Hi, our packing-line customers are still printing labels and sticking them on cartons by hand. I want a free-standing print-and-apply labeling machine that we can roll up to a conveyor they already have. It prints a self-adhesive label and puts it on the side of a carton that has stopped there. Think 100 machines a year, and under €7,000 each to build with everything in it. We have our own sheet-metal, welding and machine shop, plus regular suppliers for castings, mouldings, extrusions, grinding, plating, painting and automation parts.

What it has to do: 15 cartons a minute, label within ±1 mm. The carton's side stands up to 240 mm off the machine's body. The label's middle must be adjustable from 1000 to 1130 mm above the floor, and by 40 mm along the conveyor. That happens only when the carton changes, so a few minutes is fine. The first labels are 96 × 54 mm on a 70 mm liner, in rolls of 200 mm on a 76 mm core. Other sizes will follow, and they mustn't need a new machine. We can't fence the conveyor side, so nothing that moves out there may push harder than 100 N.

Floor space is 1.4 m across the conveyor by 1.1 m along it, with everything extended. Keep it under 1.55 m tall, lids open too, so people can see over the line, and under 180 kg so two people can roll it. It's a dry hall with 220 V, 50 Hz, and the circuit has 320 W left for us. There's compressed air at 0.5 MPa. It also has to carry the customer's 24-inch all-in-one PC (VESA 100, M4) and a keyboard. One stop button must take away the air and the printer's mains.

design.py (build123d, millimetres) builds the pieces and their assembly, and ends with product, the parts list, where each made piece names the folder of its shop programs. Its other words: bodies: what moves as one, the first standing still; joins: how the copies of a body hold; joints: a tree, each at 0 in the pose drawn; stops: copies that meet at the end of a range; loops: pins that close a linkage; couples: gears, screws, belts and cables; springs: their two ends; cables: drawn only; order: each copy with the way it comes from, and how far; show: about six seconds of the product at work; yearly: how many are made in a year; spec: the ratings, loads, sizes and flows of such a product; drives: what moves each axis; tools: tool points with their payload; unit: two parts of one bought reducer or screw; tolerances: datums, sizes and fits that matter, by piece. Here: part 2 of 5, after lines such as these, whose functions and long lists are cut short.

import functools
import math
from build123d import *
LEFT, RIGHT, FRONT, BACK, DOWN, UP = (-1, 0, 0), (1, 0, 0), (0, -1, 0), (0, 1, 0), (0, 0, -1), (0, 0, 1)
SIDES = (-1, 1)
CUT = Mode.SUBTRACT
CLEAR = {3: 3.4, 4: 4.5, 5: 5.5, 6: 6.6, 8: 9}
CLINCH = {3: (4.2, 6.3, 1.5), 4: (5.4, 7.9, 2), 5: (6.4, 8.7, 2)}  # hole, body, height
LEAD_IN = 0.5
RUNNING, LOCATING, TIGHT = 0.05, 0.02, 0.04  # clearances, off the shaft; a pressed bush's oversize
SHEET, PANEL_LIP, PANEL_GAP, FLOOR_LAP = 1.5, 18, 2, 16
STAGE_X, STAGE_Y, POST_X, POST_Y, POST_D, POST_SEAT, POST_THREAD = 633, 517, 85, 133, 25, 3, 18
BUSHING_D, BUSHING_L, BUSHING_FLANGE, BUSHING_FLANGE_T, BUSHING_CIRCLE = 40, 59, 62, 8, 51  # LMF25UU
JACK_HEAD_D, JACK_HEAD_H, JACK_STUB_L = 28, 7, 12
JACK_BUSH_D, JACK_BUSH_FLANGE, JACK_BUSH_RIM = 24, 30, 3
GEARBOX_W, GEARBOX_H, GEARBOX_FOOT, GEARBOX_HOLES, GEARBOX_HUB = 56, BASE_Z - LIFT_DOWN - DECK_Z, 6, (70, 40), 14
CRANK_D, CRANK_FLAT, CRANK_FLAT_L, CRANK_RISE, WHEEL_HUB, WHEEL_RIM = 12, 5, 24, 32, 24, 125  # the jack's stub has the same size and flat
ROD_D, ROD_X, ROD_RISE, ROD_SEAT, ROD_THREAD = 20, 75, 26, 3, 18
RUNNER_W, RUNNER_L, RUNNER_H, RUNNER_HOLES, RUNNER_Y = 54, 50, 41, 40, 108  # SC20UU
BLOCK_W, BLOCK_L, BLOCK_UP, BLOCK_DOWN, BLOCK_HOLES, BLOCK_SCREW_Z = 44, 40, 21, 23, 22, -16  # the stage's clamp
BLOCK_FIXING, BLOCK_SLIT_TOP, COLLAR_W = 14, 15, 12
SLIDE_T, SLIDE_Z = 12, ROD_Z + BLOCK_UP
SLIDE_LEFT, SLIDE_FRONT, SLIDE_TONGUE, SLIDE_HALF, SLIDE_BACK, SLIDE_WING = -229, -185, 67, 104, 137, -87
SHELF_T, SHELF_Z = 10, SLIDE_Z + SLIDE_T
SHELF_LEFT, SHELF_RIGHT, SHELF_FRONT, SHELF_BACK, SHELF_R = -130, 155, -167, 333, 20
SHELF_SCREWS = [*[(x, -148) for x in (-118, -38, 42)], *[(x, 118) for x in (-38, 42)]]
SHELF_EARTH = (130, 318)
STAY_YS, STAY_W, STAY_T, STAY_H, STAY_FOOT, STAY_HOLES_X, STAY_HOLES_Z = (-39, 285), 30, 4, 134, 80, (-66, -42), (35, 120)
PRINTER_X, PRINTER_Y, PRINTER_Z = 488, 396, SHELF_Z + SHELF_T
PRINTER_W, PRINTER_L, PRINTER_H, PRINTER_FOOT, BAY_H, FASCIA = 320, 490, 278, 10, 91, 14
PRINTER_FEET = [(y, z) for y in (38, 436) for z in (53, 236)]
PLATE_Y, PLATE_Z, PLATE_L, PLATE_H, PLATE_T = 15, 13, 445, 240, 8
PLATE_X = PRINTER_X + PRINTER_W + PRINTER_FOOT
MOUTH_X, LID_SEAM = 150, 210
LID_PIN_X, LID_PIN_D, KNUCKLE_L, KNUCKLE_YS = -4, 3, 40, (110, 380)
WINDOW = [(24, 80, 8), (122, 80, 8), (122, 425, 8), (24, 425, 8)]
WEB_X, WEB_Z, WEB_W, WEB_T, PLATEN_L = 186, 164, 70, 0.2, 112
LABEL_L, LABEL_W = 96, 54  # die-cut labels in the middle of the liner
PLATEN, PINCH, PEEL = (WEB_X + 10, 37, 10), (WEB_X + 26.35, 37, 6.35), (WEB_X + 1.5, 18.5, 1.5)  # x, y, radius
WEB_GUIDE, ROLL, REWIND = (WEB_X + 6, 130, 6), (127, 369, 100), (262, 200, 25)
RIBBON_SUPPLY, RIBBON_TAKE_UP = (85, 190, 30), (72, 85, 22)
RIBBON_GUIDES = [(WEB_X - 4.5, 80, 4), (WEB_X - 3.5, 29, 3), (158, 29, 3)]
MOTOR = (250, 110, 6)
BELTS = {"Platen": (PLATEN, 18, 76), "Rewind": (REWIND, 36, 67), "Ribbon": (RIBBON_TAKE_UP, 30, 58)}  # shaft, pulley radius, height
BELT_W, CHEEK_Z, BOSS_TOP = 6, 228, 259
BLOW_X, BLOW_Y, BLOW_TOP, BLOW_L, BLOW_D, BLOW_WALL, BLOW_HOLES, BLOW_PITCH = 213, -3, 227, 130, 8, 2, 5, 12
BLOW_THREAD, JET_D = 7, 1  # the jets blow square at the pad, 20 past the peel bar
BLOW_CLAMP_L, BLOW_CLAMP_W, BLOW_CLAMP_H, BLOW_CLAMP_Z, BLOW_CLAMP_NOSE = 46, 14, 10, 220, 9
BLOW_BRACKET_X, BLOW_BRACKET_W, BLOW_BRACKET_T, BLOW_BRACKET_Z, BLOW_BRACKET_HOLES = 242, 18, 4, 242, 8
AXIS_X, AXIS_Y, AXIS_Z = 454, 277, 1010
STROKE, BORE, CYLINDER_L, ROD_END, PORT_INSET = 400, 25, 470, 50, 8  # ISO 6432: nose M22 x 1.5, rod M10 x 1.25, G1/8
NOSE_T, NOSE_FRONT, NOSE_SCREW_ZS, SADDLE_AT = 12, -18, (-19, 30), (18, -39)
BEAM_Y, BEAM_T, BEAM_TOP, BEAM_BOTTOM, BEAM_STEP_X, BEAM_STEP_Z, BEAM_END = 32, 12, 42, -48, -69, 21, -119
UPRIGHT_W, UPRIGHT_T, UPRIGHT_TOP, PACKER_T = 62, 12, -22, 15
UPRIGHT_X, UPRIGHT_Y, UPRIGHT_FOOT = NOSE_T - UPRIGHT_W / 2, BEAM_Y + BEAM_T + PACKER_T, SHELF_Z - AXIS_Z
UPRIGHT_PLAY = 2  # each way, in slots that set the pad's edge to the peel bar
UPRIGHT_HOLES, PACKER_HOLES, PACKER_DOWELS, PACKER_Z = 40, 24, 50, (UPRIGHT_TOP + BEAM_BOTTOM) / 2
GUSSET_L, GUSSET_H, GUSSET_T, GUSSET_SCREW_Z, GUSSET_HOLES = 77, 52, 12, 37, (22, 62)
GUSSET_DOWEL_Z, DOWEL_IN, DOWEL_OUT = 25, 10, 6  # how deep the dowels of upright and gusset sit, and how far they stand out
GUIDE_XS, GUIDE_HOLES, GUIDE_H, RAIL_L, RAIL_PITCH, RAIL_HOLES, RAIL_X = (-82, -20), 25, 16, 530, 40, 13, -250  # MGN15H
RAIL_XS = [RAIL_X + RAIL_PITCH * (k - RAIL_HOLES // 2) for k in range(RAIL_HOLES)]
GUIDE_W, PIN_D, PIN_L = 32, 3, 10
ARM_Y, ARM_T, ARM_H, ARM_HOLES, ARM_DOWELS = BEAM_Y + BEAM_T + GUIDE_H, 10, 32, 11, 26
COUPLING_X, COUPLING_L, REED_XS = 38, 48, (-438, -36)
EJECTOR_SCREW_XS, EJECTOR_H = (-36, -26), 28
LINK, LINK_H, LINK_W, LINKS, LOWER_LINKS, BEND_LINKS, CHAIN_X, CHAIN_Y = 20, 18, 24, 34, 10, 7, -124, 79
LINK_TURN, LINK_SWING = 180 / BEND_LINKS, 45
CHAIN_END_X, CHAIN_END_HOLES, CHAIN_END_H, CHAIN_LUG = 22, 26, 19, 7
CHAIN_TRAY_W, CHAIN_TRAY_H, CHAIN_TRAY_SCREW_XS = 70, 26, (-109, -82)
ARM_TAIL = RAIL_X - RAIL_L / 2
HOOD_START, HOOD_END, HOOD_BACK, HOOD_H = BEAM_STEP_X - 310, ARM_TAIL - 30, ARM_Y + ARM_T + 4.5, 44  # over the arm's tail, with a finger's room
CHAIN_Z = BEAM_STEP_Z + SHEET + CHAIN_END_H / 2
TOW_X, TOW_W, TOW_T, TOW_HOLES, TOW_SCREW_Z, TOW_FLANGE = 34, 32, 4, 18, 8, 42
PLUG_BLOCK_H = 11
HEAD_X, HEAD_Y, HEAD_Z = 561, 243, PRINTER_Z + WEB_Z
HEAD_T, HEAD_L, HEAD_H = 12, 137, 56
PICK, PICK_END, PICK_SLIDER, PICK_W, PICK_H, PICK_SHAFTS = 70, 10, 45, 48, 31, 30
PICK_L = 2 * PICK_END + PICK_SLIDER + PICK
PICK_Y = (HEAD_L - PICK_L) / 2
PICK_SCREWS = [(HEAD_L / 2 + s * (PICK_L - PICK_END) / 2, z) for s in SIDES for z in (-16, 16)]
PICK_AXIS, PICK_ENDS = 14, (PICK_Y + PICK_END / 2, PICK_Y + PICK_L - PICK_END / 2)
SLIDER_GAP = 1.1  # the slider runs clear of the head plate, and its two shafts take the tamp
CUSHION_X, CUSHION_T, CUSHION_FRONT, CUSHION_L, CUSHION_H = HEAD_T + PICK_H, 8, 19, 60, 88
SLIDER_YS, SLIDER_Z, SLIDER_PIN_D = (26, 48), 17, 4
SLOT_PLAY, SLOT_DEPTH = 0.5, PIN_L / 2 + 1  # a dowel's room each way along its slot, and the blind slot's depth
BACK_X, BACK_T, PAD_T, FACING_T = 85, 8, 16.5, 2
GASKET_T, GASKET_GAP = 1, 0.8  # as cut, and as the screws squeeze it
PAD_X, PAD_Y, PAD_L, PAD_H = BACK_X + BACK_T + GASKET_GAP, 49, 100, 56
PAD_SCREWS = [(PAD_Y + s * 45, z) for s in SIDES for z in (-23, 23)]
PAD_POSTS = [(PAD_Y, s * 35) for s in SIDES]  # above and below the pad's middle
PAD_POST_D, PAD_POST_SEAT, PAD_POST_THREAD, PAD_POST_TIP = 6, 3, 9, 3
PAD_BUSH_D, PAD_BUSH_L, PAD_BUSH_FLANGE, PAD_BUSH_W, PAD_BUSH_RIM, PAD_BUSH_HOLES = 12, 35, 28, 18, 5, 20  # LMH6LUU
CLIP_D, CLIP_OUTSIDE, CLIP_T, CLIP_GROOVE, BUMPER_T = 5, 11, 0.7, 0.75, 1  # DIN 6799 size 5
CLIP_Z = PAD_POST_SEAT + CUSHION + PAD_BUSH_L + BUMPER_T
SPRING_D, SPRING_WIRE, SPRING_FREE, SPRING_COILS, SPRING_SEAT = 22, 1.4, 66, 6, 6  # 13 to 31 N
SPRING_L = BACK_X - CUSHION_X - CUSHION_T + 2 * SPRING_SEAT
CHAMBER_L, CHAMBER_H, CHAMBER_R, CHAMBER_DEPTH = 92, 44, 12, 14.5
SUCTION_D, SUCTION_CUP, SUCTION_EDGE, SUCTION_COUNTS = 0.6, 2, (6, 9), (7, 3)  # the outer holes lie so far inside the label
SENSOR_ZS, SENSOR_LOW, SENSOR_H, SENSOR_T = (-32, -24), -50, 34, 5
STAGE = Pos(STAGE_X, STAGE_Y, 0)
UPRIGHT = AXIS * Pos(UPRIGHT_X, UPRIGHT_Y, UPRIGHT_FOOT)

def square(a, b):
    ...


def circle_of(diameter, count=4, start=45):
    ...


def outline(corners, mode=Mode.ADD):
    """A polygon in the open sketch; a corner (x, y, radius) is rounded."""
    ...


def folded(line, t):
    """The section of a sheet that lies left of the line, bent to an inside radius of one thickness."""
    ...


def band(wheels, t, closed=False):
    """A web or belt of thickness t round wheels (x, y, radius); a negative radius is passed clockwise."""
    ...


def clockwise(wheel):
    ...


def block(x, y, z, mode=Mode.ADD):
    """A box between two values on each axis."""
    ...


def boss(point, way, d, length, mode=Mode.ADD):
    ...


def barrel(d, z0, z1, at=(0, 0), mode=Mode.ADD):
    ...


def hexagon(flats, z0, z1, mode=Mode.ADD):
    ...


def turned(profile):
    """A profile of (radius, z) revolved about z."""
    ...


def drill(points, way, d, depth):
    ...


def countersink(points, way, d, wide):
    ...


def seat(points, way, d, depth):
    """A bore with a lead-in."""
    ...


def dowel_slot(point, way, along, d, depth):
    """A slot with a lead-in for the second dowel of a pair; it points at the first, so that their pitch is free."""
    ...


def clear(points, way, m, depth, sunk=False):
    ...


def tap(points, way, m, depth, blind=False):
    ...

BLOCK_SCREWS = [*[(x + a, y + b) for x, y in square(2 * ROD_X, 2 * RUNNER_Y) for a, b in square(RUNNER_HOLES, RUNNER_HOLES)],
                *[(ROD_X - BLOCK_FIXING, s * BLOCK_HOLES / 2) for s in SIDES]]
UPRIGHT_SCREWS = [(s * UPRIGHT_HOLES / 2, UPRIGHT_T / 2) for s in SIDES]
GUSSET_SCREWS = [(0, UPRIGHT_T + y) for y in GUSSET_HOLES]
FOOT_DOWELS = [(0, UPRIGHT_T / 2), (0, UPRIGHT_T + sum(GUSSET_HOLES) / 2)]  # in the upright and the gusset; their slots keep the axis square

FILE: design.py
def make_slide_plate():
    foot = UPRIGHT.position - STAGE.position
    with BuildPart() as plate:
        with BuildSketch():
            outline([(SLIDE_LEFT, SLIDE_FRONT), (SLIDE_TONGUE, SLIDE_FRONT), (SLIDE_TONGUE, -SLIDE_BACK, 8), (SLIDE_HALF, -SLIDE_BACK),
                     (SLIDE_HALF, SLIDE_BACK), (-SLIDE_HALF, SLIDE_BACK), (-SLIDE_HALF, SLIDE_WING, 8), (SLIDE_LEFT, SLIDE_WING)])
        extrude(amount=SLIDE_T)
        clear([(x, y, SLIDE_T) for x, y in BLOCK_SCREWS], UP, 6, SLIDE_T, sunk=True)
        with BuildSketch():
            with Locations(*[(foot.X + x, foot.Y + y) for x, y in UPRIGHT_SCREWS + GUSSET_SCREWS]):
                SlotCenterToCenter(2 * UPRIGHT_PLAY, CLEAR[6], rotation=90)
            with Locations(*[(foot.X + x, foot.Y + y) for x, y in FOOT_DOWELS]):
                SlotCenterToCenter(2 * UPRIGHT_PLAY, 6 + LOCATING, rotation=90)
        extrude(amount=SLIDE_T, mode=CUT)
        tap(SHELF_SCREWS, DOWN, 5, SLIDE_T)
    return plate.part


RECESSES, RECESS = [(PLATE_X - STAGE_X - STAY_FOOT / 2, y) for y in STAY_YS], (STAY_FOOT + 16, STAY_W + 1, 7)


def make_shelf():
    edge = PLATE_X - STAGE_X
    with BuildPart() as shelf:
        with BuildSketch():
            outline([(SHELF_LEFT, SHELF_FRONT), (SHELF_RIGHT, SHELF_FRONT, SHELF_R), (SHELF_RIGHT, SHELF_BACK, SHELF_R), (SHELF_LEFT, SHELF_BACK)])
        extrude(amount=SHELF_T)
        with BuildSketch(Plane.XY.offset(SHELF_T)):  # recesses for the stays
            with Locations(*RECESSES):
                RectangleRounded(*RECESS)
        extrude(amount=-STAY_T, mode=CUT)
        clear([(x, y, SHELF_T) for x, y in SHELF_SCREWS], UP, 5, SHELF_T, sunk=True)
        tap([(edge + x, y) for x in STAY_HOLES_X for y in STAY_YS], DOWN, 4, SHELF_T)
        tap([SHELF_EARTH], DOWN, 5, SHELF_T)
    return shelf.part


def make_plate_stay():
    feet = [(x, 0, STAY_T) for x in STAY_HOLES_X]
    with BuildPart() as stay:
        with BuildSketch(Plane.XZ):
            folded([(-STAY_FOOT, 0), (0, 0), (0, STAY_H)], STAY_T)
        extrude(amount=STAY_W / 2, both=True)
        clear(feet, UP, 4, STAY_T)
        countersink(feet, UP, CLEAR[4], 9)
        clear([(0, 0, z) for z in STAY_HOLES_Z], RIGHT, 6, STAY_T)
    return stay.part


def make_printer_plate():
    with BuildPart() as plate:
        with BuildSketch(Plane.YZ):
            with Locations((PLATE_Y, PLATE_Z)):
                RectangleRounded(PLATE_L, PLATE_H, 6, align=Align.MIN)
        extrude(amount=PLATE_T)
        clear([(0, y, z) for y, z in PRINTER_FEET], LEFT, 5, PLATE_T)
        tap([(0, STAGE_Y + y - PRINTER_Y, z - STAY_T) for y in STAY_YS for z in STAY_HOLES_Z], LEFT, 6, PLATE_T)
    return plate.part


# ---------------------------------------------------------------- applicator

def link_angle(pin, out=0):
    """How far the chain is bent at a pin, counted from its fixed end, with the head so far out."""
    place = pin - LOWER_LINKS + out / (2 * LINK)
    return LINK_TURN * max(0, min(1, place + 0.5, BEND_LINKS + 0.5 - place))


def chain_places():
    places = [Pos(CHAIN_X, CHAIN_Y, CHAIN_Z) * Rot(0, 180, 0)]
    for pin in range(1, LINKS + 1):
        places.append(places[-1] * Pos(LINK, 0, 0) * Rot(0, link_angle(pin), 0))
    return places


CHAIN = chain_places()
TOW_TOP = CHAIN[-1].position.Z - CHAIN_END_H / 2
FIXED_END_SCREWS = [(CHAIN_X + CHAIN_END_X, CHAIN_Y + s * CHAIN_END_HOLES / 2) for s in SIDES]
MOVING_END_SCREWS = [(CHAIN[-1].position.X + CHAIN_END_X, CHAIN_Y + s * CHAIN_END_HOLES / 2) for s in SIDES]
GUIDE_SCREWS = [(x + a, z) for x in GUIDE_XS for a, z in square(GUIDE_HOLES, GUIDE_HOLES)]
GUIDE_PINS = [(x, -(GUIDE_W + PIN_D) / 2) for x in GUIDE_XS]  # the guide blocks are set down on these


def make_upright():
    with BuildPart() as upright:
        with BuildSketch(Plane.XZ):
            Rectangle(UPRIGHT_W, UPRIGHT_TOP - UPRIGHT_FOOT, align=(Align.CENTER, Align.MIN))
        extrude(amount=-UPRIGHT_T)
        clear([(0, 0, GUSSET_SCREW_Z)], FRONT, 6, UPRIGHT_T, sunk=True)
        clear([(s * PACKER_HOLES / 2, UPRIGHT_T, PACKER_Z - UPRIGHT_FOOT) for s in SIDES], BACK, 8, UPRIGHT_T, sunk=True)
        tap(UPRIGHT_SCREWS, DOWN, 6, 13, blind=True)
        drill([(s * PACKER_DOWELS / 2, 0, PACKER_Z - UPRIGHT_FOOT) for s in SIDES], FRONT, 5, UPRIGHT_T)
        drill([(0, UPRIGHT_T, GUSSET_DOWEL_Z)], BACK, 5, DOWEL_OUT + 1)
        drill(FOOT_DOWELS[:1], DOWN, 6, DOWEL_IN + 1)
    return upright.part


def make_gusset():
    with BuildPart() as gusset:
        with BuildSketch(Plane.YZ):
            with Locations((UPRIGHT_T, 0)):
                outline([(0, 0), (GUSSET_L, 0), (GUSSET_L, 20), (22, GUSSET_H), (0, GUSSET_H)])
        extrude(amount=GUSSET_T / 2, both=True)
        tap([(0, UPRIGHT_T, GUSSET_SCREW_Z)], FRONT, 6, 13, blind=True)
        tap(GUSSET_SCREWS, DOWN, 6, 13, blind=True)
        drill([(0, UPRIGHT_T, GUSSET_DOWEL_Z)], FRONT, 5, DOWEL_IN + 1)
        drill(FOOT_DOWELS[1:], DOWN, 6, DOWEL_IN + 1)
    return gusset.part


def make_packer():
    with BuildPart() as packer:
        with BuildSketch(Plane.XZ):
            Rectangle(UPRIGHT_W, UPRIGHT_TOP - BEAM_BOTTOM)
        extrude(amount=PACKER_T)
        clear([(s * PACKER_HOLES / 2, 0, 0) for s in SIDES], BACK, 8, PACKER_T)
        drill([(s * PACKER_DOWELS / 2, 0, 0) for s in SIDES], BACK, 5, PACKER_T)
    return packer.part


def make_axis_beam():
    neck = NOSE_T - UPRIGHT_W
    with BuildPart() as beam:
        with BuildSketch(Plane.XZ):
            outline([(neck, BEAM_BOTTOM), (NOSE_T, BEAM_BOTTOM), (NOSE_T, BEAM_TOP), (BEAM_STEP_X + 7, BEAM_TOP), (BEAM_STEP_X + 7, BEAM_STEP_Z, 7),
                     (BEAM_END, BEAM_STEP_Z), (BEAM_END, -BEAM_STEP_Z), (neck, -BEAM_STEP_Z, 7)])
        extrude(amount=-BEAM_T)
        clear([(x, 0, z) for x, z in GUIDE_SCREWS], FRONT, 3, BEAM_T, sunk=True)
        clear([(NOSE_T / 2, BEAM_T, z) for z in NOSE_SCREW_ZS], BACK, 5, BEAM_T, sunk=True)
        tap([(UPRIGHT_X + s * PACKER_HOLES / 2, 0, PACKER_Z) for s in SIDES], FRONT, 8, BEAM_T)
        drill([(UPRIGHT_X + s * PACKER_DOWELS / 2, 0, PACKER_Z) for s in SIDES], FRONT, 5, BEAM_T)
        drill([(x, 0, z) for x, z in GUIDE_PINS], FRONT, PIN_D, BEAM_T)
        tap([(x, BEAM_T / 2, BEAM_TOP) for x in EJECTOR_SCREW_XS], UP, 4, 9, blind=True)
        tap([(x, BEAM_T / 2, BEAM_STEP_Z) for x in CHAIN_TRAY_SCREW_XS], UP, 4, 10, blind=True)
    return beam.part


def make_nose_bracket():
    with BuildPart() as bracket:
        with BuildSketch(Plane.YZ) as face:
            with Locations((NOSE_FRONT, BEAM_BOTTOM)):
                Rectangle(BEAM_Y - NOSE_FRONT, BEAM_TOP - BEAM_BOTTOM, align=Align.MIN)
            chamfer(face.vertices().group_by(Axis.X)[0], 23)
        extrude(amount=NOSE_T)
        seat([(0, 0, 0)], LEFT, 22.25, NOSE_T)
        clear([(NOSE_T, *SADDLE_AT)], RIGHT, 4, NOSE_T, sunk=True)
        tap([(NOSE_T / 2, BEAM_Y, z) for z in NOSE_SCREW_ZS], BACK, 5, 15, blind=True)
    return bracket.part


ARM_TIP = HEAD_X - AXIS_X
ARM_PINS = [(ARM_TIP, ARM_T / 2, s * ARM_DOWELS / 2) for s in SIDES]


def make_arm():
    with BuildPart() as arm:
        with BuildSketch(Plane.YZ.offset(ARM_TAIL)):
            Rectangle(ARM_T, ARM_H, align=(Align.MIN, Align.CENTER))
        extrude(amount=ARM_TIP - ARM_TAIL)
        tap([(x, 0, 0) for x in RAIL_XS], FRONT, 3, ARM_T)
        tap([(TOW_X + s * TOW_HOLES / 2, 0, TOW_SCREW_Z) for s in SIDES], FRONT, 4, ARM_T)
        tap([(ARM_TIP, ARM_T / 2, s * ARM_HOLES / 2) for s in SIDES], RIGHT, 5, 12, blind=True)
        drill(ARM_PINS, RIGHT, PIN_D, PIN_L / 2 + 1)
    return arm.part


def make_chain_tray():
    front, top, relief = BEAM_Y - 2 * SHEET, BEAM_STEP_Z + SHEET, 2 * SHEET
    lip = [(front, top), (front, top - CHAIN_TRAY_H)]
    with BuildPart() as tray:
        for start, end, rear in ((BEAM_STEP_X, HOOD_START, [(front + CHAIN_TRAY_W, top)]),
                                 (HOOD_START, HOOD_START - relief, [(HOOD_BACK - relief, top)]),
                                 (HOOD_START - relief, HOOD_END + relief, [(HOOD_BACK, top - HOOD_H), (HOOD_BACK, top)])):
            with BuildSketch(Plane.YZ.offset(start)):
                folded(rear + lip, SHEET)
            extrude(amount=end - start)
        with BuildSketch(Plane.XZ.offset(-front - relief)):
            folded([(HOOD_END + 2 * relief, top), (HOOD_END, top), (HOOD_END, top - HOOD_H)], SHEET)
        extrude(amount=front + 2 * relief - HOOD_BACK)
        clear([(x, BEAM_Y + BEAM_T / 2, top) for x in CHAIN_TRAY_SCREW_XS], UP, 4, SHEET)
        drill([(x, y, top) for x, y in FIXED_END_SCREWS], UP, CLINCH[3][0], SHEET)
    return tray.part


def make_tow_bracket():
    front = ARM_Y - TOW_T
    with BuildPart() as bracket:
        with BuildSketch(Plane.YZ.offset(TOW_X)):
            folded([(front + TOW_FLANGE, TOW_TOP), (front, TOW_TOP), (front, 0)], TOW_T)
        extrude(amount=TOW_W / 2, both=True)
        clear([(TOW_X + s * TOW_HOLES / 2, front, TOW_SCREW_Z) for s in SIDES], FRONT, 4, TOW_T)
        tap([(x, y, TOW_TOP) for x, y in MOVING_END_SCREWS], UP, 3, TOW_T)
    return bracket.part


ARM_END = (AXIS_Y + ARM_Y + ARM_T / 2 - HEAD_Y, AXIS_Z - HEAD_Z)
ARM_SCREWS = [(ARM_END[0], ARM_END[1] + s * ARM_HOLES / 2) for s in SIDES]
ARM_SLOT, ARM_SOCKET = [(0, ARM_END[0], ARM_END[1] + s * ARM_DOWELS / 2) for s in SIDES]  # for the arm's dowels
SLIDER_SCREWS = [(y, s * SLIDER_Z) for y in SLIDER_YS for s in SIDES]
SLIDER_DOWELS = [(sum(SLIDER_YS) / 2, s * SLIDER_Z) for s in SIDES]
PAD_BUSH_SCREWS = [(y + s * PAD_BUSH_HOLES / 2, z) for y, z in PAD_POSTS for s in SIDES]


def make_head_plate():
    with BuildPart() as plate:
        with BuildSketch(Plane.YZ) as face:
            Rectangle(HEAD_L, HEAD_H, align=(Align.MIN, Align.CENTER))
            chamfer(face.vertices().sort_by_distance((0, HEAD_H / 2))[0], 8)
        extrude(amount=HEAD_T)
        tap([(0, AXIS_Y - HEAD_Y, AXIS_Z - HEAD_Z)], LEFT, 10, HEAD_T)  # M10 x 1.25
        clear([(HEAD_T, y, z) for y, z in ARM_SCREWS], RIGHT, 5, HEAD_T, sunk=True)
        clear([(0, y, z) for y, z in PICK_SCREWS], LEFT, 4, HEAD_T, sunk=True)
        drill([ARM_SOCKET], LEFT, PIN_D, SLOT_DEPTH)
        dowel_slot(ARM_SLOT, LEFT, UP, PIN_D, SLOT_DEPTH)
        drill([(0, PICK_ENDS[0], 0)], LEFT, PIN_D, HEAD_T)
        dowel_slot((HEAD_T, PICK_ENDS[1], 0), RIGHT, BACK, PIN_D, SLOT_DEPTH)
    return plate.part


def make_cushion_plate():
    front, back, top, ear = CUSHION_FRONT, CUSHION_FRONT + CUSHION_L, CUSHION_H / 2, PAD_BUSH_FLANGE / 2 + 2
    with BuildPart() as plate:
        with BuildSketch(Plane.YZ):
            outline([(front, 8 - top), (front + 8, -top), (PAD_Y + ear, -top), (back, -20), (back, 20), (PAD_Y + ear, top), (PAD_Y - ear, top), (front, 20)])
        extrude(amount=CUSHION_T)
        seat([(CUSHION_T, y, z) for y, z in PAD_POSTS], RIGHT, PAD_BUSH_D, CUSHION_T)
        tap([(CUSHION_T, y, z) for y, z in PAD_BUSH_SCREWS], RIGHT, 3, CUSHION_T)
        seat([(CUSHION_T, PAD_Y, 0)], RIGHT, SPRING_D + 0.5, SPRING_SEAT)
        clear([(CUSHION_T, y, z) for y, z in SLIDER_SCREWS], RIGHT, 4, CUSHION_T, sunk=True)
        drill([(CUSHION_T, *SLIDER_DOWELS[0])], RIGHT, SLIDER_PIN_D, CUSHION_T)
        dowel_slot((0, *SLIDER_DOWELS[1]), LEFT, UP, SLIDER_PIN_D, CUSHION_T)
        tap([(CUSHION_T / 2, front, z) for z in SENSOR_ZS], FRONT, 3, 6, blind=True)
    return plate.part


def make_pad_post():
    """z = 0 bears on its seat in the pad's back."""
    with BuildPart() as post:
        barrel(PAD_POST_D - LOCATING, 0, CLIP_Z + PAD_POST_TIP)
        chamfer(post.edges().filter_by(GeomType.CIRCLE), LEAD_IN)
        with BuildSketch(Plane.XY.offset(CLIP_Z)):
            Circle(PAD_POST_D)
            Circle(CLIP_D / 2, mode=CUT)
        extrude(amount=CLIP_GROOVE, mode=CUT)
        tap([(0, 0, 0)], DOWN, 3, PAD_POST_THREAD, blind=True)
    return post.part


def make_pad_spring():
    with BuildPart() as spring:
        with BuildSketch():
            Circle(SPRING_D / 2)
            Circle(SPRING_D / 2 - SPRING_WIRE, mode=CUT)
        extrude(amount=SPRING_L)
    return spring.part


def pad_face():
    with Locations((PAD_Y, 0)):
        Rectangle(PAD_L, PAD_H)


def make_pad_back():
    near, far, top, ear = PAD_Y - PAD_L / 2, PAD_Y + PAD_L / 2, PAD_H / 2, PAD_BUSH_W / 2 - 1
    with BuildPart() as back:
        with BuildSketch(Plane.YZ):  # the upper tab carries a post and shields the vacuum fitting
            outline([(near, -top), (PAD_Y - ear, -top, 7), (PAD_Y - ear, -top - 14, 2), (PAD_Y + ear, -top - 14, 2), (PAD_Y + ear, -top, 7),
                     (far, -top), (far, top), (69, top, 7), (69, top + 21, 2), (15, top + 21, 2), (15, top, 7), (near, top)])
        extrude(amount=BACK_T)
        seat([(0, y, z) for y, z in PAD_POSTS], LEFT, PAD_POST_D, PAD_POST_SEAT)
        clear([(0, y, z) for y, z in PAD_POSTS], LEFT, 3, BACK_T)
        seat([(0, PAD_Y, 0)], LEFT, SPRING_D + 0.5, SPRING_SEAT)
        clear([(0, y, z) for y, z in PAD_SCREWS], LEFT, 3, BACK_T, sunk=True)
    return back.part


def make_pad_gasket():
    with BuildPart() as gasket:
        with BuildSketch(Plane.YZ):
            pad_face()
            with Locations((PAD_Y, 0)):
                RectangleRounded(CHAMBER_L, CHAMBER_H, CHAMBER_R, mode=CUT)
        extrude(amount=GASKET_T)
        clear([(0, y, z) for y, z in PAD_SCREWS], LEFT, 3, GASKET_T)
    return gasket.part


def suction_holes(d, depth):
    pitches = [(size - 2 * edge) / (count - 1) for size, edge, count in zip((LABEL_L, LABEL_W), SUCTION_EDGE, SUCTION_COUNTS)]
    with BuildSketch(Plane.YZ) as holes:
        with Locations((PAD_Y, 0)):
            with GridLocations(*pitches, *SUCTION_COUNTS):
                Circle(d / 2)
    extrude(holes.sketch, depth, mode=CUT)


def make_vacuum_pad():
    port = [(PAD_T / 2, PAD_Y, PAD_H / 2)]
    with BuildPart() as pad:
        with BuildSketch(Plane.YZ):
            pad_face()
        extrude(amount=PAD_T)
        with BuildSketch(Plane.YZ):
            with Locations((PAD_Y, 0)):
                RectangleRounded(CHAMBER_L, CHAMBER_H, CHAMBER_R)
        extrude(amount=CHAMBER_DEPTH, mode=CUT)
        suction_holes(SUCTION_D, PAD_T)
        tap(port, UP, 5, (PAD_H - CHAMBER_H) / 2)
        tap([(0, y, z) for y, z in PAD_SCREWS], LEFT, 3, 9, blind=True)
    return pad.part


def make_pad_facing():
    with BuildPart() as facing:
        with BuildSketch(Plane.YZ):
            pad_face()
        extrude(amount=FACING_T)
        suction_holes(SUCTION_CUP, FACING_T)
    return facing.part


JET_WAY = Vector(LEFT)
JETS = [JET_WAY * BLOW_D / 2 + Vector(0, 0, WEB_Z - BLOW_TOP + BLOW_PITCH * (k - BLOW_HOLES // 2)) for k in range(BLOW_HOLES)]


def make_blow_tube():
    with BuildPart() as tube:
        with BuildSketch():
            Circle(BLOW_D / 2)
            Circle(BLOW_D / 2 - BLOW_WALL, mode=CUT)
        extrude(amount=-BLOW_L)
        tap([(0, 0, 0)], UP, 5, BLOW_THREAD, blind=True)
        tap([(0, 0, -BLOW_L)], DOWN, 5, BLOW_THREAD, blind=True)
        drill(JETS, JET_WAY, JET_D, BLOW_D / 2)
    return tube.part


BLOW_CLAMP_XS = [BLOW_BRACKET_X - BLOW_X + s * BLOW_BRACKET_HOLES / 2 for s in SIDES]


def make_blow_clamp():
    with BuildPart() as clamp:
        with BuildSketch():
            with Locations((-BLOW_CLAMP_NOSE, 0)):
                Rectangle(BLOW_CLAMP_L, BLOW_CLAMP_W, align=(Align.MIN, Align.CENTER))
        extrude(amount=BLOW_CLAMP_H / 2, both=True)
        seat([(0, 0, BLOW_CLAMP_H / 2)], UP, BLOW_D + 0.2, BLOW_CLAMP_H)
        tap([(-BLOW_CLAMP_NOSE, 0, 0)], LEFT, 4, BLOW_CLAMP_NOSE)
        clear([(x, -BLOW_CLAMP_W / 2, 0) for x in BLOW_CLAMP_XS], FRONT, 3, BLOW_CLAMP_W, sunk=True)
    return clamp.part


def make_blow_bracket():
    top, low = BOSS_TOP + BLOW_BRACKET_T - BLOW_BRACKET_Z, BLOW_CLAMP_Z - BLOW_BRACKET_Z
    with BuildPart() as bracket:
        with BuildSketch(Plane.YZ):
            folded([(20, top), (0, top), (0, low - 6)], BLOW_BRACKET_T)
        extrude(amount=BLOW_BRACKET_W / 2, both=True)
        clear([(0, 0, 0)], FRONT, 4, BLOW_BRACKET_T)
        tap([(s * BLOW_BRACKET_HOLES / 2, 0, low) for s in SIDES], FRONT, 3, BLOW_BRACKET_T)
    return bracket.part


# ---------------------------------------------------------------- bought: the label printer

DISPLAY, KEYS = ((28, 80), (6, 78)), [((96, 104), (17, 41)), ((96, 104), (43, 67)), ((109, 138), (53, 67)), ((109, 122.5), (33, 51)),
                                      ((124.5, 138), (33, 51)), ((109, 138), (17, 31))]
PRINTER_PORTS = [(285, 30), (255, 30), (230, 30)]  # mains, USB and applicator signals, at the back
BLOW_WAY = (290, 240)  # the blow line's hole in the back
SHAFTS = [PLATEN, PINCH, ROLL, REWIND, RIBBON_SUPPLY, RIBBON_TAKE_UP]
SHAFT_D = 8


def knuckle(y, leaf):
    boss((LID_PIN_X, y - KNUCKLE_L / 2, BAY_H), BACK, 7, KNUCKLE_L)
    block((LID_PIN_X, 1), (y - KNUCKLE_L / 2, y + KNUCKLE_L / 2), leaf)


def make_printer_case():
    w, l = PRINTER_W, PRINTER_L
    with BuildPart() as case:
        block((0, w), (0, l), (0, BAY_H))
        fillet(case.edges().filter_by(Axis.Z).group_by(Axis.Y)[0], 4)
        chamfer(case.edges().filter_by(Axis.X).group_by(Axis.Y)[0].sort_by(Axis.Z)[-1], 1)
        block((w - 6, w), (6, l), (BAY_H - 2, PRINTER_H - 4))
        block((w - 14, w), (6, FASCIA + 8), (BAY_H - 2, PRINTER_H - 4))
        block((3, w), (l - 2, l), (BAY_H - 2, PRINTER_H - 4))
        block((2, w - 6), (4, l - 2), (1.5, BAY_H - 4), CUT)
        block((2, w - 14), (FASCIA, l - 2), (BAY_H - 4, BAY_H), CUT)
        block((w - 6, w - 2), (30, l - 8), (8, PRINTER_H - 34), CUT)
        with BuildSketch(Plane.YZ.offset(w)):  # scoop under the lid's handle
            outline([(85, PRINTER_H), (100, PRINTER_H - 26), (300, PRINTER_H - 26), (325, PRINTER_H)])
        extrude(amount=-6, mode=CUT)
        for y in (22, 50, 345, 385, 425):
            block((w - 3, w), (y, y + 22), (PRINTER_H - 22, PRINTER_H - 9), CUT)
        for y, z in PRINTER_FEET:
            boss((w - 6, y, z), RIGHT, 20, PRINTER_FOOT + 6)
        tap([(w + PRINTER_FOOT, y, z) for y, z in PRINTER_FEET], RIGHT, 5, 14)
        for x, z in [DISPLAY, *KEYS]:
            block(x, (0, 2), z, CUT)
        drill([(sum(x) / 2, 0, sum(z) / 2) for x, z in KEYS], FRONT, 4.4, 4)
        block((18, 20), (0, 1), (10, 74), CUT)  # status light
        for z in (27, 51):
            block((296, 309), (0, 3), (z, z + 6), CUT)  # USB A
        for x, z in PRINTER_PORTS:
            block((x - 10, x + 10), (l - 10, l + 4), (z - 9, z + 9))
        drill([(BLOW_WAY[0], l, BLOW_WAY[1])], BACK, 10, 2)
        for y in KNUCKLE_YS:
            for s in SIDES:
                knuckle(y + s * (KNUCKLE_L + 0.2), (BAY_H - 8, BAY_H - 1))
            boss((LID_PIN_X, y - KNUCKLE_L, BAY_H), BACK, LID_PIN_D, 2 * KNUCKLE_L)
        with BuildSketch(Plane.XZ.offset(-l / 2)):  # the open lid rests on this lug
            outline([(x, BAY_H + z) for x, z in ((0, -12), (0, -8), (-24, -8), (-24, -LID_PIN_X), (-30, -LID_PIN_X), (-30, -12))])
        extrude(amount=KNUCKLE_L, both=True)
    return case.part


def make_printer_display():
    with BuildPart() as display:
        block(DISPLAY[0], (0.4, 2), DISPLAY[1])
    return display.part


def make_printer_keypad():
    with BuildPart() as keypad:
        with BuildSketch(Plane.XZ.offset(-2)):
            for x, z in KEYS:
                with Locations((x[0], z[0])):
                    RectangleRounded(x[1] - x[0], z[1] - z[0], 2, align=Align.MIN)
        extrude(amount=3)
        for x, z in KEYS:
            boss((sum(x) / 2, 2, sum(z) / 2), BACK, 4, 2)
        block((94, 140), (4, 5.5), (15, 69))
    return keypad.part

def make_printer_wall():
    x, y, _ = MOTOR
    with BuildPart() as wall:
        block((2, PRINTER_W - 14), (FASCIA, PRINTER_L - 2), (BAY_H - 4, BAY_H))
        for shaft in SHAFTS:
            barrel(14, BAY_H, BAY_H + 12, shaft)
        drill([(*shaft[:2], BAY_H + 12) for shaft in SHAFTS], UP, SHAFT_D + 0.1, 16)
        block((x - 23, x + 48), (y - 23, y + 23), (50, 53))
        block((x + 45, x + 48), (y - 23, y + 23), (50, BAY_H - 4))
        drill([(x, y, 53)], UP, 23, 3)
        drill([(168, 105, BAY_H)], UP, 8, 4)
    return wall.part


def make_printer_mechanism():
    low = BAY_H + 14
    bracket = (BLOW_BRACKET_X - BLOW_BRACKET_W / 2, BLOW_BRACKET_X + BLOW_BRACKET_W / 2)
    face = BLOW_Y + BLOW_CLAMP_W / 2 + BLOW_BRACKET_T
    with BuildPart() as frame:
        with BuildSketch(Plane.YZ.offset(bracket[0])):
            outline([(face, CHEEK_Z), (30, CHEEK_Z), (30, BOSS_TOP), (face, BOSS_TOP, 5)])
        extrude(amount=BLOW_BRACKET_W)
        for z in (low - 2, CHEEK_Z):
            block((WEB_X, 304), (FASCIA + 2, 62), (z, z + 3))
            block((286, 304), (3, 20), (z, z + 3))
        block((226, 290), (FASCIA + 2, FASCIA + 4), (BAY_H, CHEEK_Z))  # peeler's front plate
        block((211, 228), (FASCIA + 3, FASCIA + 5), (low, CHEEK_Z))
        block((252, 290), (22, 24), (CHEEK_Z, 248))
        barrel(5, low - 5, CHEEK_Z + 8, (297, 9))  # peeler's pivot
        barrel(2 * PEEL[2], low, CHEEK_Z, PEEL)
        block((WEB_X + 0.5, WEB_X + 2.5), (PEEL[1], 25), (low, CHEEK_Z))
        block((160, 174), (34, 86), (BAY_H, 246))  # printhead carrier
        block((162, 174), (38, 82), (low, CHEEK_Z), CUT)
        for z in (BAY_H + 9, CHEEK_Z):
            block((153, WEB_X + 1), (22, 86), (z, z + 4))
        block((153, 184), (22, 24), (CHEEK_Z, 246))
        block((WEB_X - 1, WEB_X + 12), (60, WEB_GUIDE[1]), (CHEEK_Z, CHEEK_Z + 3))
        barrel(2 * WEB_GUIDE[2], BAY_H, CHEEK_Z + 3, WEB_GUIDE)
        for guide in RIBBON_GUIDES:
            barrel(2 * guide[2], BAY_H + 9, CHEEK_Z, guide)
        for z in (137, 195):
            boss((267, FASCIA + 2, z), FRONT, 8, 2.5)
            block((264.5, 269.5), (FASCIA - 1, FASCIA + 1), (z - 0.5, z + 0.5), CUT)
        drill([(x, FASCIA + 2, z) for x, z in ((250, 214), (262, 221), (268, 221), (246, 120), (264, 148))], FRONT, 3.5, 2)
        block((256, 262), (FASCIA, FASCIA + 4), (201, 211), CUT)
        drill([(*shaft[:2], CHEEK_Z + 3) for shaft in (PLATEN, PINCH)], UP, SHAFT_D + 0.1, 140)
        tap([(BLOW_BRACKET_X, face, BLOW_BRACKET_Z)], FRONT, 4, 10)
    return frame.part


def make_printhead():
    with BuildPart() as head:
        block((162, WEB_X - 0.5), (38, 70), (WEB_Z - PLATEN_L / 2, WEB_Z + PLATEN_L / 2))
        block((176, WEB_X - 0.5), (34, 38), (WEB_Z - PLATEN_L / 2, WEB_Z + PLATEN_L / 2))
    return head.part


def make_printhead_lever():
    with BuildPart() as lever:
        with BuildSketch(Plane.XZ.offset(-24)):
            outline([(254, CHEEK_Z + 3), (290, CHEEK_Z + 3), (290, 264, 4), (254, 270, 4)])
        extrude(amount=-14)
    return lever.part


def lid_seam(gap):
    x = LID_SEAM + gap
    return [(x, 90 - gap), (x + 15, 90 - gap), (x + 15, 395 + gap), (x, 395 + gap), (x, PRINTER_L)]


def make_printer_lid():
    top = PRINTER_H
    with BuildPart() as lid:
        with BuildSketch(Plane.XZ):
            outline([(0, BAY_H), (MOUTH_X - 6, BAY_H), (MOUTH_X - 6, 248), (196, 248), (196, top), (0, top, 6)])
        extrude(amount=-FASCIA)
        chamfer(lid.edges().filter_by(Axis.X).group_by(Axis.Z)[-1].sort_by(Axis.Y)[0], 4)
        with BuildSketch(Plane.XY.offset(BAY_H)):  # bevelled cheek of the mouth
            outline([(MOUTH_X - 6, 0), (MOUTH_X + 2, FASCIA), (MOUTH_X - 6, FASCIA)])
        extrude(amount=248 - BAY_H)
        block((8, MOUTH_X - 10), (3, FASCIA), (BAY_H + 4, top - 8), CUT)
        with BuildSketch(Plane.XZ.offset(-FASCIA)):
            outline([(0, BAY_H), (SHEET, BAY_H), (SHEET, top - SHEET, 4.5), (20, top - SHEET), (20, top), (0, top, 6)])
        extrude(amount=FASCIA - PRINTER_L)
        with BuildSketch(Plane.XY.offset(top)):
            outline([(10, FASCIA), (LID_SEAM, FASCIA), *lid_seam(0), (10, PRINTER_L)])
            outline(WINDOW, CUT)
        extrude(amount=-SHEET)
        for y in KNUCKLE_YS:
            knuckle(y, (BAY_H + 1, BAY_H + 8))
        drill([(LID_PIN_X, 0, BAY_H)], FRONT, LID_PIN_D + 0.1, PRINTER_L)
    return lid.part


def make_printer_flap():
    w = PRINTER_W
    grip = [(w - 8, 190), (w - 32, 205), (w - 32, 305), (w - 8, 320)]
    with BuildPart() as flap:
        with BuildSketch(Plane.XY.offset(PRINTER_H)):
            outline([(LID_SEAM + 1, FASCIA), (w, FASCIA, 4), (w, 80), (w - 8, 86), *grip, (w, 326), (w, PRINTER_L), *lid_seam(1)[::-1]])
        extrude(amount=-SHEET)
        block((LID_SEAM - 8, LID_SEAM + 24), (50, PRINTER_L - 20), (PRINTER_H - 3, PRINTER_H - SHEET))  # the fold's hinge leaf
        block((LID_SEAM + 1, w - 15), (FASCIA, FASCIA + 3), (PRINTER_H - 12, PRINTER_H - SHEET))
        block((MOUTH_X, w - 15), (92, 94), (244, PRINTER_H - SHEET))  # dust baffle over the printhead
        with BuildSketch(Plane.XY.offset(PRINTER_H - SHEET)):
            outline([(w - 8, 184), (w - 38, 202), (w - 38, 308), (w - 8, 326), *grip[::-1]])
        extrude(amount=-12)
    return flap.part


def make_printer_window():
    with BuildPart() as window:
        with BuildSketch(Plane.XY.offset(PRINTER_H)):
            outline(WINDOW)
        extrude(amount=-2)
    return window.part


def spindle(d, width, top, belt=None, disc=0):
    """A shaft through the printer's wall, with its roller or roll, its pulley below and a disc under the roll."""
    with BuildPart() as shaft:
        barrel(SHAFT_D, BAY_H - 8, top)
        barrel(d, WEB_Z - width / 2, WEB_Z + width / 2)
        barrel(12, BAY_H + 15.1, WEB_Z + PLATEN_L / 2)
        barrel(12, BAY_H - 8, BAY_H - 4.1)
        if belt:
            _, radius, z = BELTS[belt]
            barrel(12, z, BAY_H - 8)
            barrel(2 * radius, z - 1, z + BELT_W + 0.5)  # teeth
        if disc:
            barrel(disc, WEB_Z - width / 2 - 2, WEB_Z - width / 2)
    return shaft.part


def make_platen():
    return spindle(2 * PLATEN[2], PLATEN_L, CHEEK_Z + 4, "Platen")


def make_pinch_roller():
    return spindle(2 * PINCH[2], PLATEN_L, CHEEK_Z + 4)


def make_rewind_spindle():
    return spindle(2 * REWIND[2], WEB_W, CHEEK_Z, "Rewind", disc=84)


def make_ribbon_take_up():
    return spindle(2 * RIBBON_TAKE_UP[2], PLATEN_L, CHEEK_Z, "Ribbon")


def make_ribbon_supply():
    return spindle(2 * RIBBON_SUPPLY[2], PLATEN_L, CHEEK_Z)


def make_roll_spindle():
    return spindle(75.5, WEB_W, CHEEK_Z, disc=2 * ROLL[2] + 6)


def make_label_roll():
    with BuildPart() as roll:  # 200 on a 76 core
        with BuildSketch(Plane.XY.offset(WEB_Z)):
            Circle(ROLL[2])
            Circle(38, mode=CUT)
        extrude(amount=WEB_W / 2, both=True)
    return roll.part


def make_label_web():
    with BuildPart() as web:
        with BuildSketch(Plane.XY.offset(WEB_Z)):
            band([clockwise(ROLL), WEB_GUIDE, PEEL, PLATEN, (PINCH[0], PINCH[1], 2 * WEB_T - PINCH[2]), REWIND], WEB_T)
        extrude(amount=WEB_W / 2, both=True)
    return web.part


def make_ribbon():
    with BuildPart() as ribbon:
        with BuildSketch(Plane.XY.offset(WEB_Z)):
            band([clockwise(RIBBON_SUPPLY), *map(clockwise, RIBBON_GUIDES), RIBBON_TAKE_UP], WEB_T)
        extrude(amount=PLATEN_L / 2 - 1, both=True)
    return ribbon.part


def make_belt(name):
    shaft, radius, z = BELTS[name]
    with BuildPart() as belt:
        with BuildSketch(Plane.XY.offset(z)):
            band([MOTOR, (*shaft[:2], radius)], 1.4, closed=True)
        extrude(amount=BELT_W)
    return belt.part


def make_stepper_stator():
    with BuildPart() as stator:  # NEMA 17
        with BuildSketch(Plane.XY.offset(4)) as section:
            Rectangle(42.3, 42.3)
            chamfer(section.vertices(), 4)
        extrude(amount=46)
        barrel(22, 50, 52)
        barrel(26, 10, 44, mode=CUT)
        barrel(5.1, 4, 52, mode=CUT)
    return stator.part


def make_stepper_rotor():
    with BuildPart() as rotor:
        barrel(5, 5, 56)
        barrel(25.5, 10.2, 43.8)
        barrel(2 * MOTOR[2], 56, 84)
    return rotor.part


def make_printer_board():
    with BuildPart() as board:
        block((30, 190), (170, 400), (8, 9.6))
        for x, y in square(148, 218):
            barrel(6, 1.5, 8, (110 + x, 285 + y))
        block((95, 120), (270, 295), (9.6, 12))  # processor
        block((135, 160), (215, 240), (9.6, 20))  # stepper driver under its heat sink
        block((50, 180), (172, 180), (9.6, 24))  # plugs for display, printhead and motor
        block((180, 188), (300, 385), (9.6, 24))  # plugs for supply and ports
    return board.part


def make_printer_supply():
    with BuildPart() as supply:
        block((250, 310), (260, 420), (1.5, 42))
        offset(amount=-1.5, mode=CUT)
    return supply.part


# ---------------------------------------------------------------- bought: applicator

def make_cylinder_body():
    with BuildPart() as body:
        turned([(0, -CYLINDER_L), (15, -CYLINDER_L), (15, 16 - CYLINDER_L), (13.5, 18 - CYLINDER_L), (13.5, -18), (15, -16), (15, 0), (11, 0),
                (11, 21), (10, 22), (5.05, 22), (5.05, -25), (BORE / 2, -25), (BORE / 2, -45 - STROKE), (0, -45 - STROKE)])
        for z, inward in ((-PORT_INSET, DOWN), (PORT_INSET - CYLINDER_L, UP)):
            boss((0, -12, z), FRONT, 13, 3)
            drill([(0, -15, z)], FRONT, 9.7, 7.5)
            boss((0, -9, z), inward, 3, 18, CUT)
    return body.part


def make_piston_rod():
    with BuildPart() as rod:
        barrel(BORE - 0.1, -45 - STROKE, -25 - STROKE)
        barrel(10, -25 - STROKE, ROD_END)
    return rod.part


def make_floating_joint():
    with BuildPart() as joint:
        turned([(0, 0), (9, 0), (12, 5), (12, 30), (0, 30)])
        hexagon(24, 30, 41)
        hexagon(14, 41, COUPLING_L)
        barrel(10, COUPLING_L, HEAD_X + HEAD_T - 1 - AXIS_X - COUPLING_X)
        tap([(0, 0)], DOWN, 10, 15)
    return joint.part


def throttle(thread, size):
    """A banjo fitting with a needle; its tube leaves along +x, one size above the seat and 1.6 sizes out."""
    with BuildPart() as fitting:
        barrel(thread, -0.5 * size, 0)
        hexagon(size, 0, 0.4 * size)
        barrel(1.05 * size, 0.4 * size, 1.6 * size)
        boss((0, 0, size), RIGHT, 0.9 * size, 1.6 * size)
        hexagon(0.7 * size, 1.6 * size, 1.9 * size)
        barrel(0.35 * size, 1.9 * size, 2.3 * size)
        barrel(0.75 * size, 2.3 * size, 2.8 * size)
        barrel(0.3 * size, -0.5 * size, 1.2 * size, mode=CUT)
        boss((0, 0, size), RIGHT, 0.25 * size, 1.6 * size, CUT)
    return fitting.part


def make_reed_switch():
    with BuildPart() as switch:  # on its band
        barrel(28, -4, 4)
        block((12, 21), (-4, 4), (-11, 11))
        barrel(27, -11, 11, mode=CUT)
    return switch.part


def make_guide_rail():
    with BuildPart() as rail:
        with BuildSketch(Plane.YZ.offset(RAIL_X)):
            Rectangle(10, 15, align=(Align.MAX, Align.CENTER))
            with Locations((-7, -7.5), (-7, 7.5)):
                Rectangle(3, 3, mode=CUT)
        extrude(amount=RAIL_L / 2, both=True)
        drill([(x, -10, 0) for x in RAIL_XS], FRONT, 3.5, 10)
        drill([(x, -10, 0) for x in RAIL_XS], FRONT, 6, 4.5)
    return rail.part


def make_guide_block():
    with BuildPart() as carriage:
        block((-29.4, 29.4), (0, 12), (-GUIDE_W / 2, GUIDE_W / 2))
        with BuildSketch(Plane.YZ):
            with Locations((5.95, 0)):
                Rectangle(10, 15.1, align=(Align.MIN, Align.CENTER))
            with Locations((9, -7.5), (9, 7.5)):
                Rectangle(2.9, 2.9, mode=CUT)
        extrude(amount=30, both=True, mode=CUT)
        tap([(x, 0, z) for x, z in square(GUIDE_HOLES, GUIDE_HOLES)], FRONT, 3, 4, blind=True)
    return carriage.part


PICK_PORTS = [(PICK_AXIS, y - PICK_Y, -PICK_W / 2) for y in PICK_ENDS]


def make_pick_cylinder():
    with BuildPart() as cylinder:
        for y in (0, PICK_L - PICK_END):
            block((0, PICK_H - 3), (y, y + PICK_END), (-PICK_W / 2, PICK_W / 2))
        for z, d in ((-PICK_SHAFTS / 2, 8), (0, 12), (PICK_SHAFTS / 2, 8)):
            boss((PICK_AXIS, PICK_END, z), BACK, d, PICK_L - 2 * PICK_END)
            drill([(PICK_AXIS, 0, z)], FRONT, 8, 4)
        boss((PICK_AXIS, PICK_END, 0), BACK, 10, PICK_L - 2 * PICK_END, CUT)
        with BuildSketch(Plane.XZ):
            with Locations((PICK_AXIS, 0)):
                SlotOverall(44, 15, rotation=90)
        extrude(amount=-1.5, mode=CUT)
        tap([(0, y - PICK_Y, z) for y, z in PICK_SCREWS], LEFT, 4, 8)
        drill([(0, y - PICK_Y, 0) for y in PICK_ENDS], LEFT, PIN_D, PIN_L / 2)
        tap(PICK_PORTS, DOWN, 5, 5)
    return cylinder.part


def make_pick_slider():
    with BuildPart() as slider:
        block((SLIDER_GAP, PICK_H), (PICK_END, PICK_END + PICK_SLIDER), (-PICK_W / 2, PICK_W / 2))
        for z, d in ((-PICK_SHAFTS / 2, 8.1), (0, 12.1), (PICK_SHAFTS / 2, 8.1)):
            drill([(PICK_AXIS, PICK_END, z)], FRONT, d, PICK_SLIDER)
        tap([(PICK_H, y - PICK_Y, z) for y, z in SLIDER_SCREWS], RIGHT, 4, 8)
        drill([(PICK_H, y - PICK_Y, z) for y, z in SLIDER_DOWELS], RIGHT, SLIDER_PIN_D, PIN_L / 2)
    return slider.part


def make_pick_switch():
    x = (PICK_H - 10, PICK_H - 3)
    with BuildPart() as switch:
        block(x, (0, PICK_END - 1), (-PICK_W / 2 - 1, -PICK_W / 2))
        block(x, (0, 30), (-PICK_W / 2 - 7, -PICK_W / 2 - 1))
    return switch.part


def make_ejector_body():
    with BuildPart() as body:
        with BuildSketch():
            with Locations((-11, -4)):
                RectangleRounded(62, 28, 4)
        extrude(amount=EJECTOR_H / 2)
        clear([(x, 0) for x in EJECTOR_SCREW_XS], DOWN, 4, EJECTOR_H)
    return body.part


def make_ejector_silencer():
    with BuildPart() as cover:
        with BuildSketch(Plane.XY.offset(EJECTOR_H / 2)):
            with Locations((-11, -4)):
                RectangleRounded(62, 28, 4)
        extrude(amount=EJECTOR_H / 2)
        with BuildSketch(Plane.XY.offset(EJECTOR_H)):
            with Locations((5, -6)):
                RectangleRounded(24, 16, 3)
        extrude(amount=62)
        drill([(5, -6, EJECTOR_H + 62)], UP, 10, 60)
        barrel(10, EJECTOR_H, EJECTOR_H + 18, (-16, -11))  # supply
        boss((-42, -11, 21), LEFT, 11, 18)  # vacuum sensing
        boss((-42, 3, 21), LEFT, 11, 10)  # vacuum to the pad
        clear([(x, 0, EJECTOR_H) for x in EJECTOR_SCREW_XS], UP, 4, EJECTOR_H, sunk=True)
    return cover.part


def inner_ears():
    """The half of a chain joint that carries the pins, about the origin."""
    for s in SIDES:
        boss((0, 8 * s, 0), (0, s, 0), LINK_H, 1.9)
        block((0, 10.8), (8 * s, 9.9 * s), (-LINK_H / 2, LINK_H / 2))
        boss((0, 8 * s, 0), (0, s, 0), 5, 3.5)


def outer_ears(x):
    """The half of a chain joint that has the eyes."""
    for s in SIDES:
        boss((x, s * LINK_W / 2, 0), (0, -s, 0), LINK_H, 1.9)
        block((x - 10.8, x), (10.1 * s, s * LINK_W / 2), (-LINK_H / 2, LINK_H / 2))
    drill([(x, LINK_W / 2, 0)], BACK, 5.2, LINK_W)


def make_chain_link():
    with BuildPart() as link:
        block((9.2, 10.8), (-LINK_W / 2, LINK_W / 2), (-LINK_H / 2, LINK_H / 2))
        block((4.5, 15.5), (-7.8, 7.8), (-LINK_H / 2, LINK_H / 2))
        block((0, LINK), (-8, 8), (-7.2, 7.2), CUT)
        inner_ears()
        outer_ears(LINK)
    return link.part


def chain_end(way):
    with BuildPart() as end:
        block((10 * way, 30 * way), (-17, 17), (-CHAIN_END_H / 2, CHAIN_END_H / 2))
        for s in SIDES if way < 0 else ():
            block((-16, -30), (10 * s, 17 * s), (-CHAIN_END_H / 2, CHAIN_END_H / 2 - CHAIN_LUG), CUT)
        block((0, 30 * way), (-8, 8), (-7.2, 7.2), CUT)
        inner_ears() if way > 0 else outer_ears(0)
        clear([(way * CHAIN_END_X, s * CHAIN_END_HOLES / 2, CHAIN_END_H / 2) for s in SIDES], UP, 3, CHAIN_END_H)
    return end.part


def make_plug_terminal():
    with BuildPart() as terminal:
        block((-10, 10), (-19, 19), (0, PLUG_BLOCK_H))
        drill([(10, 5 * k, 5) for k in range(-3, 4)], RIGHT, 3, 3)
        drill([(-6, 5 * k, PLUG_BLOCK_H) for k in range(-3, 4)], UP, 3, 3)
        clear([(0, s * CHAIN_END_HOLES / 2, PLUG_BLOCK_H) for s in SIDES], UP, 3, PLUG_BLOCK_H, sunk=True)
    return terminal.part


def make_contact_sensor():
    nose, top = CUSHION_T + PAD_BUSH_RIM - 0.5, SENSOR_LOW + SENSOR_H
    with BuildPart() as sensor:
        block((0.5, nose), (-SENSOR_T, 0), (SENSOR_LOW, top))
        block((nose - 0.5, nose), (1 - SENSOR_T, -1), (top - 9, top - 1), CUT)  # the lens sees the pad's back, and switches when it has given 2
        clear([(CUSHION_T / 2, -SENSOR_T, z) for z in SENSOR_ZS], FRONT, 3, SENSOR_T)
    return sensor.part


def make_tube_saddle():
    with BuildPart() as saddle:
        block((-12, 0), (-6, 6), (-7, 7))
        block((-11, -9.5), (-3, 3), (-7, 7), CUT)
        tap([(0, 0, 0)], RIGHT, 4, 9)
    return saddle.part


def bush(bore, outside, length, rim=0, rim_t=0):
    with BuildPart() as sleeve:
        barrel(outside, -length, 0)
        if rim:
            barrel(rim, 0, rim_t)
        drill([(0, 0, rim_t)], UP, bore, length + rim_t)
    return sleeve.part


def make_pad_bush():
    holes = [(s * PAD_BUSH_HOLES / 2, 0, PAD_BUSH_RIM) for s in SIDES]
    with BuildPart() as bushing:
        with BuildSketch():
            Circle(PAD_BUSH_FLANGE / 2)
            Rectangle(PAD_BUSH_FLANGE, PAD_BUSH_W, mode=Mode.INTERSECT)
        extrude(amount=PAD_BUSH_RIM)
        barrel(PAD_BUSH_D - LOCATING, PAD_BUSH_RIM - PAD_BUSH_L, 0)
        drill([(0, 0, PAD_BUSH_RIM)], UP, PAD_POST_D + LOCATING, PAD_BUSH_L)
        drill(holes, UP, 3.5, PAD_BUSH_RIM)
        drill(holes, UP, 6, 3.1)
    return bushing.part


# ---------------------------------------------------------------- bought: lift and cabinet hardware

def make_ball_bushing():
    with BuildPart() as bushing:
        add(bush(POST_D, BUSHING_D - LOCATING, BUSHING_L - BUSHING_FLANGE_T, BUSHING_FLANGE, BUSHING_FLANGE_T))
        drill([(0, 0, BUSHING_FLANGE_T)], UP, 35, 1.5)
        holes = [(x, y, BUSHING_FLANGE_T) for x, y in circle_of(BUSHING_CIRCLE)]
        clear(holes, UP, 5, BUSHING_FLANGE_T)
        drill(holes, UP, 9, 5)
    return bushing.part


def collar(bore):
    with BuildPart() as ring:
        barrel(bore + 14, -COLLAR_W / 2, COLLAR_W / 2)
        drill([(0, 0, COLLAR_W / 2)], UP, bore, COLLAR_W)
        tap([(bore, 0, 0)], RIGHT, 6, bore)
    return ring.part


def make_ball_block():
    with BuildPart() as runner:
        with BuildSketch(Plane.XZ) as section:
            with Locations((0, BLOCK_UP)):
                Rectangle(RUNNER_W, RUNNER_H, align=(Align.CENTER, Align.MAX))
            chamfer(section.vertices().group_by(Axis.Y)[0], 6)
            Circle(ROD_D / 2, mode=CUT)
        extrude(amount=RUNNER_L / 2, both=True)
        for s in SIDES:
            drill([(0, s * RUNNER_L / 2, 0)], (0, s, 0), 32, 4)
        tap([(x, y, BLOCK_UP) for x, y in square(RUNNER_HOLES, RUNNER_HOLES)], UP, 6, 12, blind=True)
    return runner.part


BEVEL_R, BEVEL_NECK = 14, 20


def make_gearbox_housing():
    half, room, foot = GEARBOX_W / 2, BEVEL_R + 0.5, GEARBOX_HOLES[0] / 2 + 7
    with BuildPart() as housing:
        block((-half, half), (-half, half), (0, GEARBOX_H))
        block((-foot, foot), (-half, half), (0, GEARBOX_FOOT))
        block((-room, room), (-room, room), (CRANK_RISE - room, CRANK_RISE + room), CUT)
        drill([(0, 0, 0)], DOWN, JACK_BUSH_FLANGE + 0.1, JACK_BUSH_RIM + JACK_HEAD_H + 0.2)  # centres on the jack's bush, and holds its head down
        drill([(0, 0, 0)], DOWN, BEVEL_NECK + 0.1, CRANK_RISE)
        drill([(0, half, CRANK_RISE)], BACK, BEVEL_NECK + 0.1, half)
        clear(square(*GEARBOX_HOLES), DOWN, 5, GEARBOX_FOOT)
    return housing.part


def bevel_gear(length):
    """A mitre gear whose cone points down to the origin, with its neck."""
    turned([(0, BEVEL_R - 4.6), (BEVEL_R - 5, BEVEL_R - 4.6), (BEVEL_R, BEVEL_R + 0.4), (BEVEL_NECK / 2, BEVEL_R + 0.4), (BEVEL_NECK / 2, length), (0, length)])
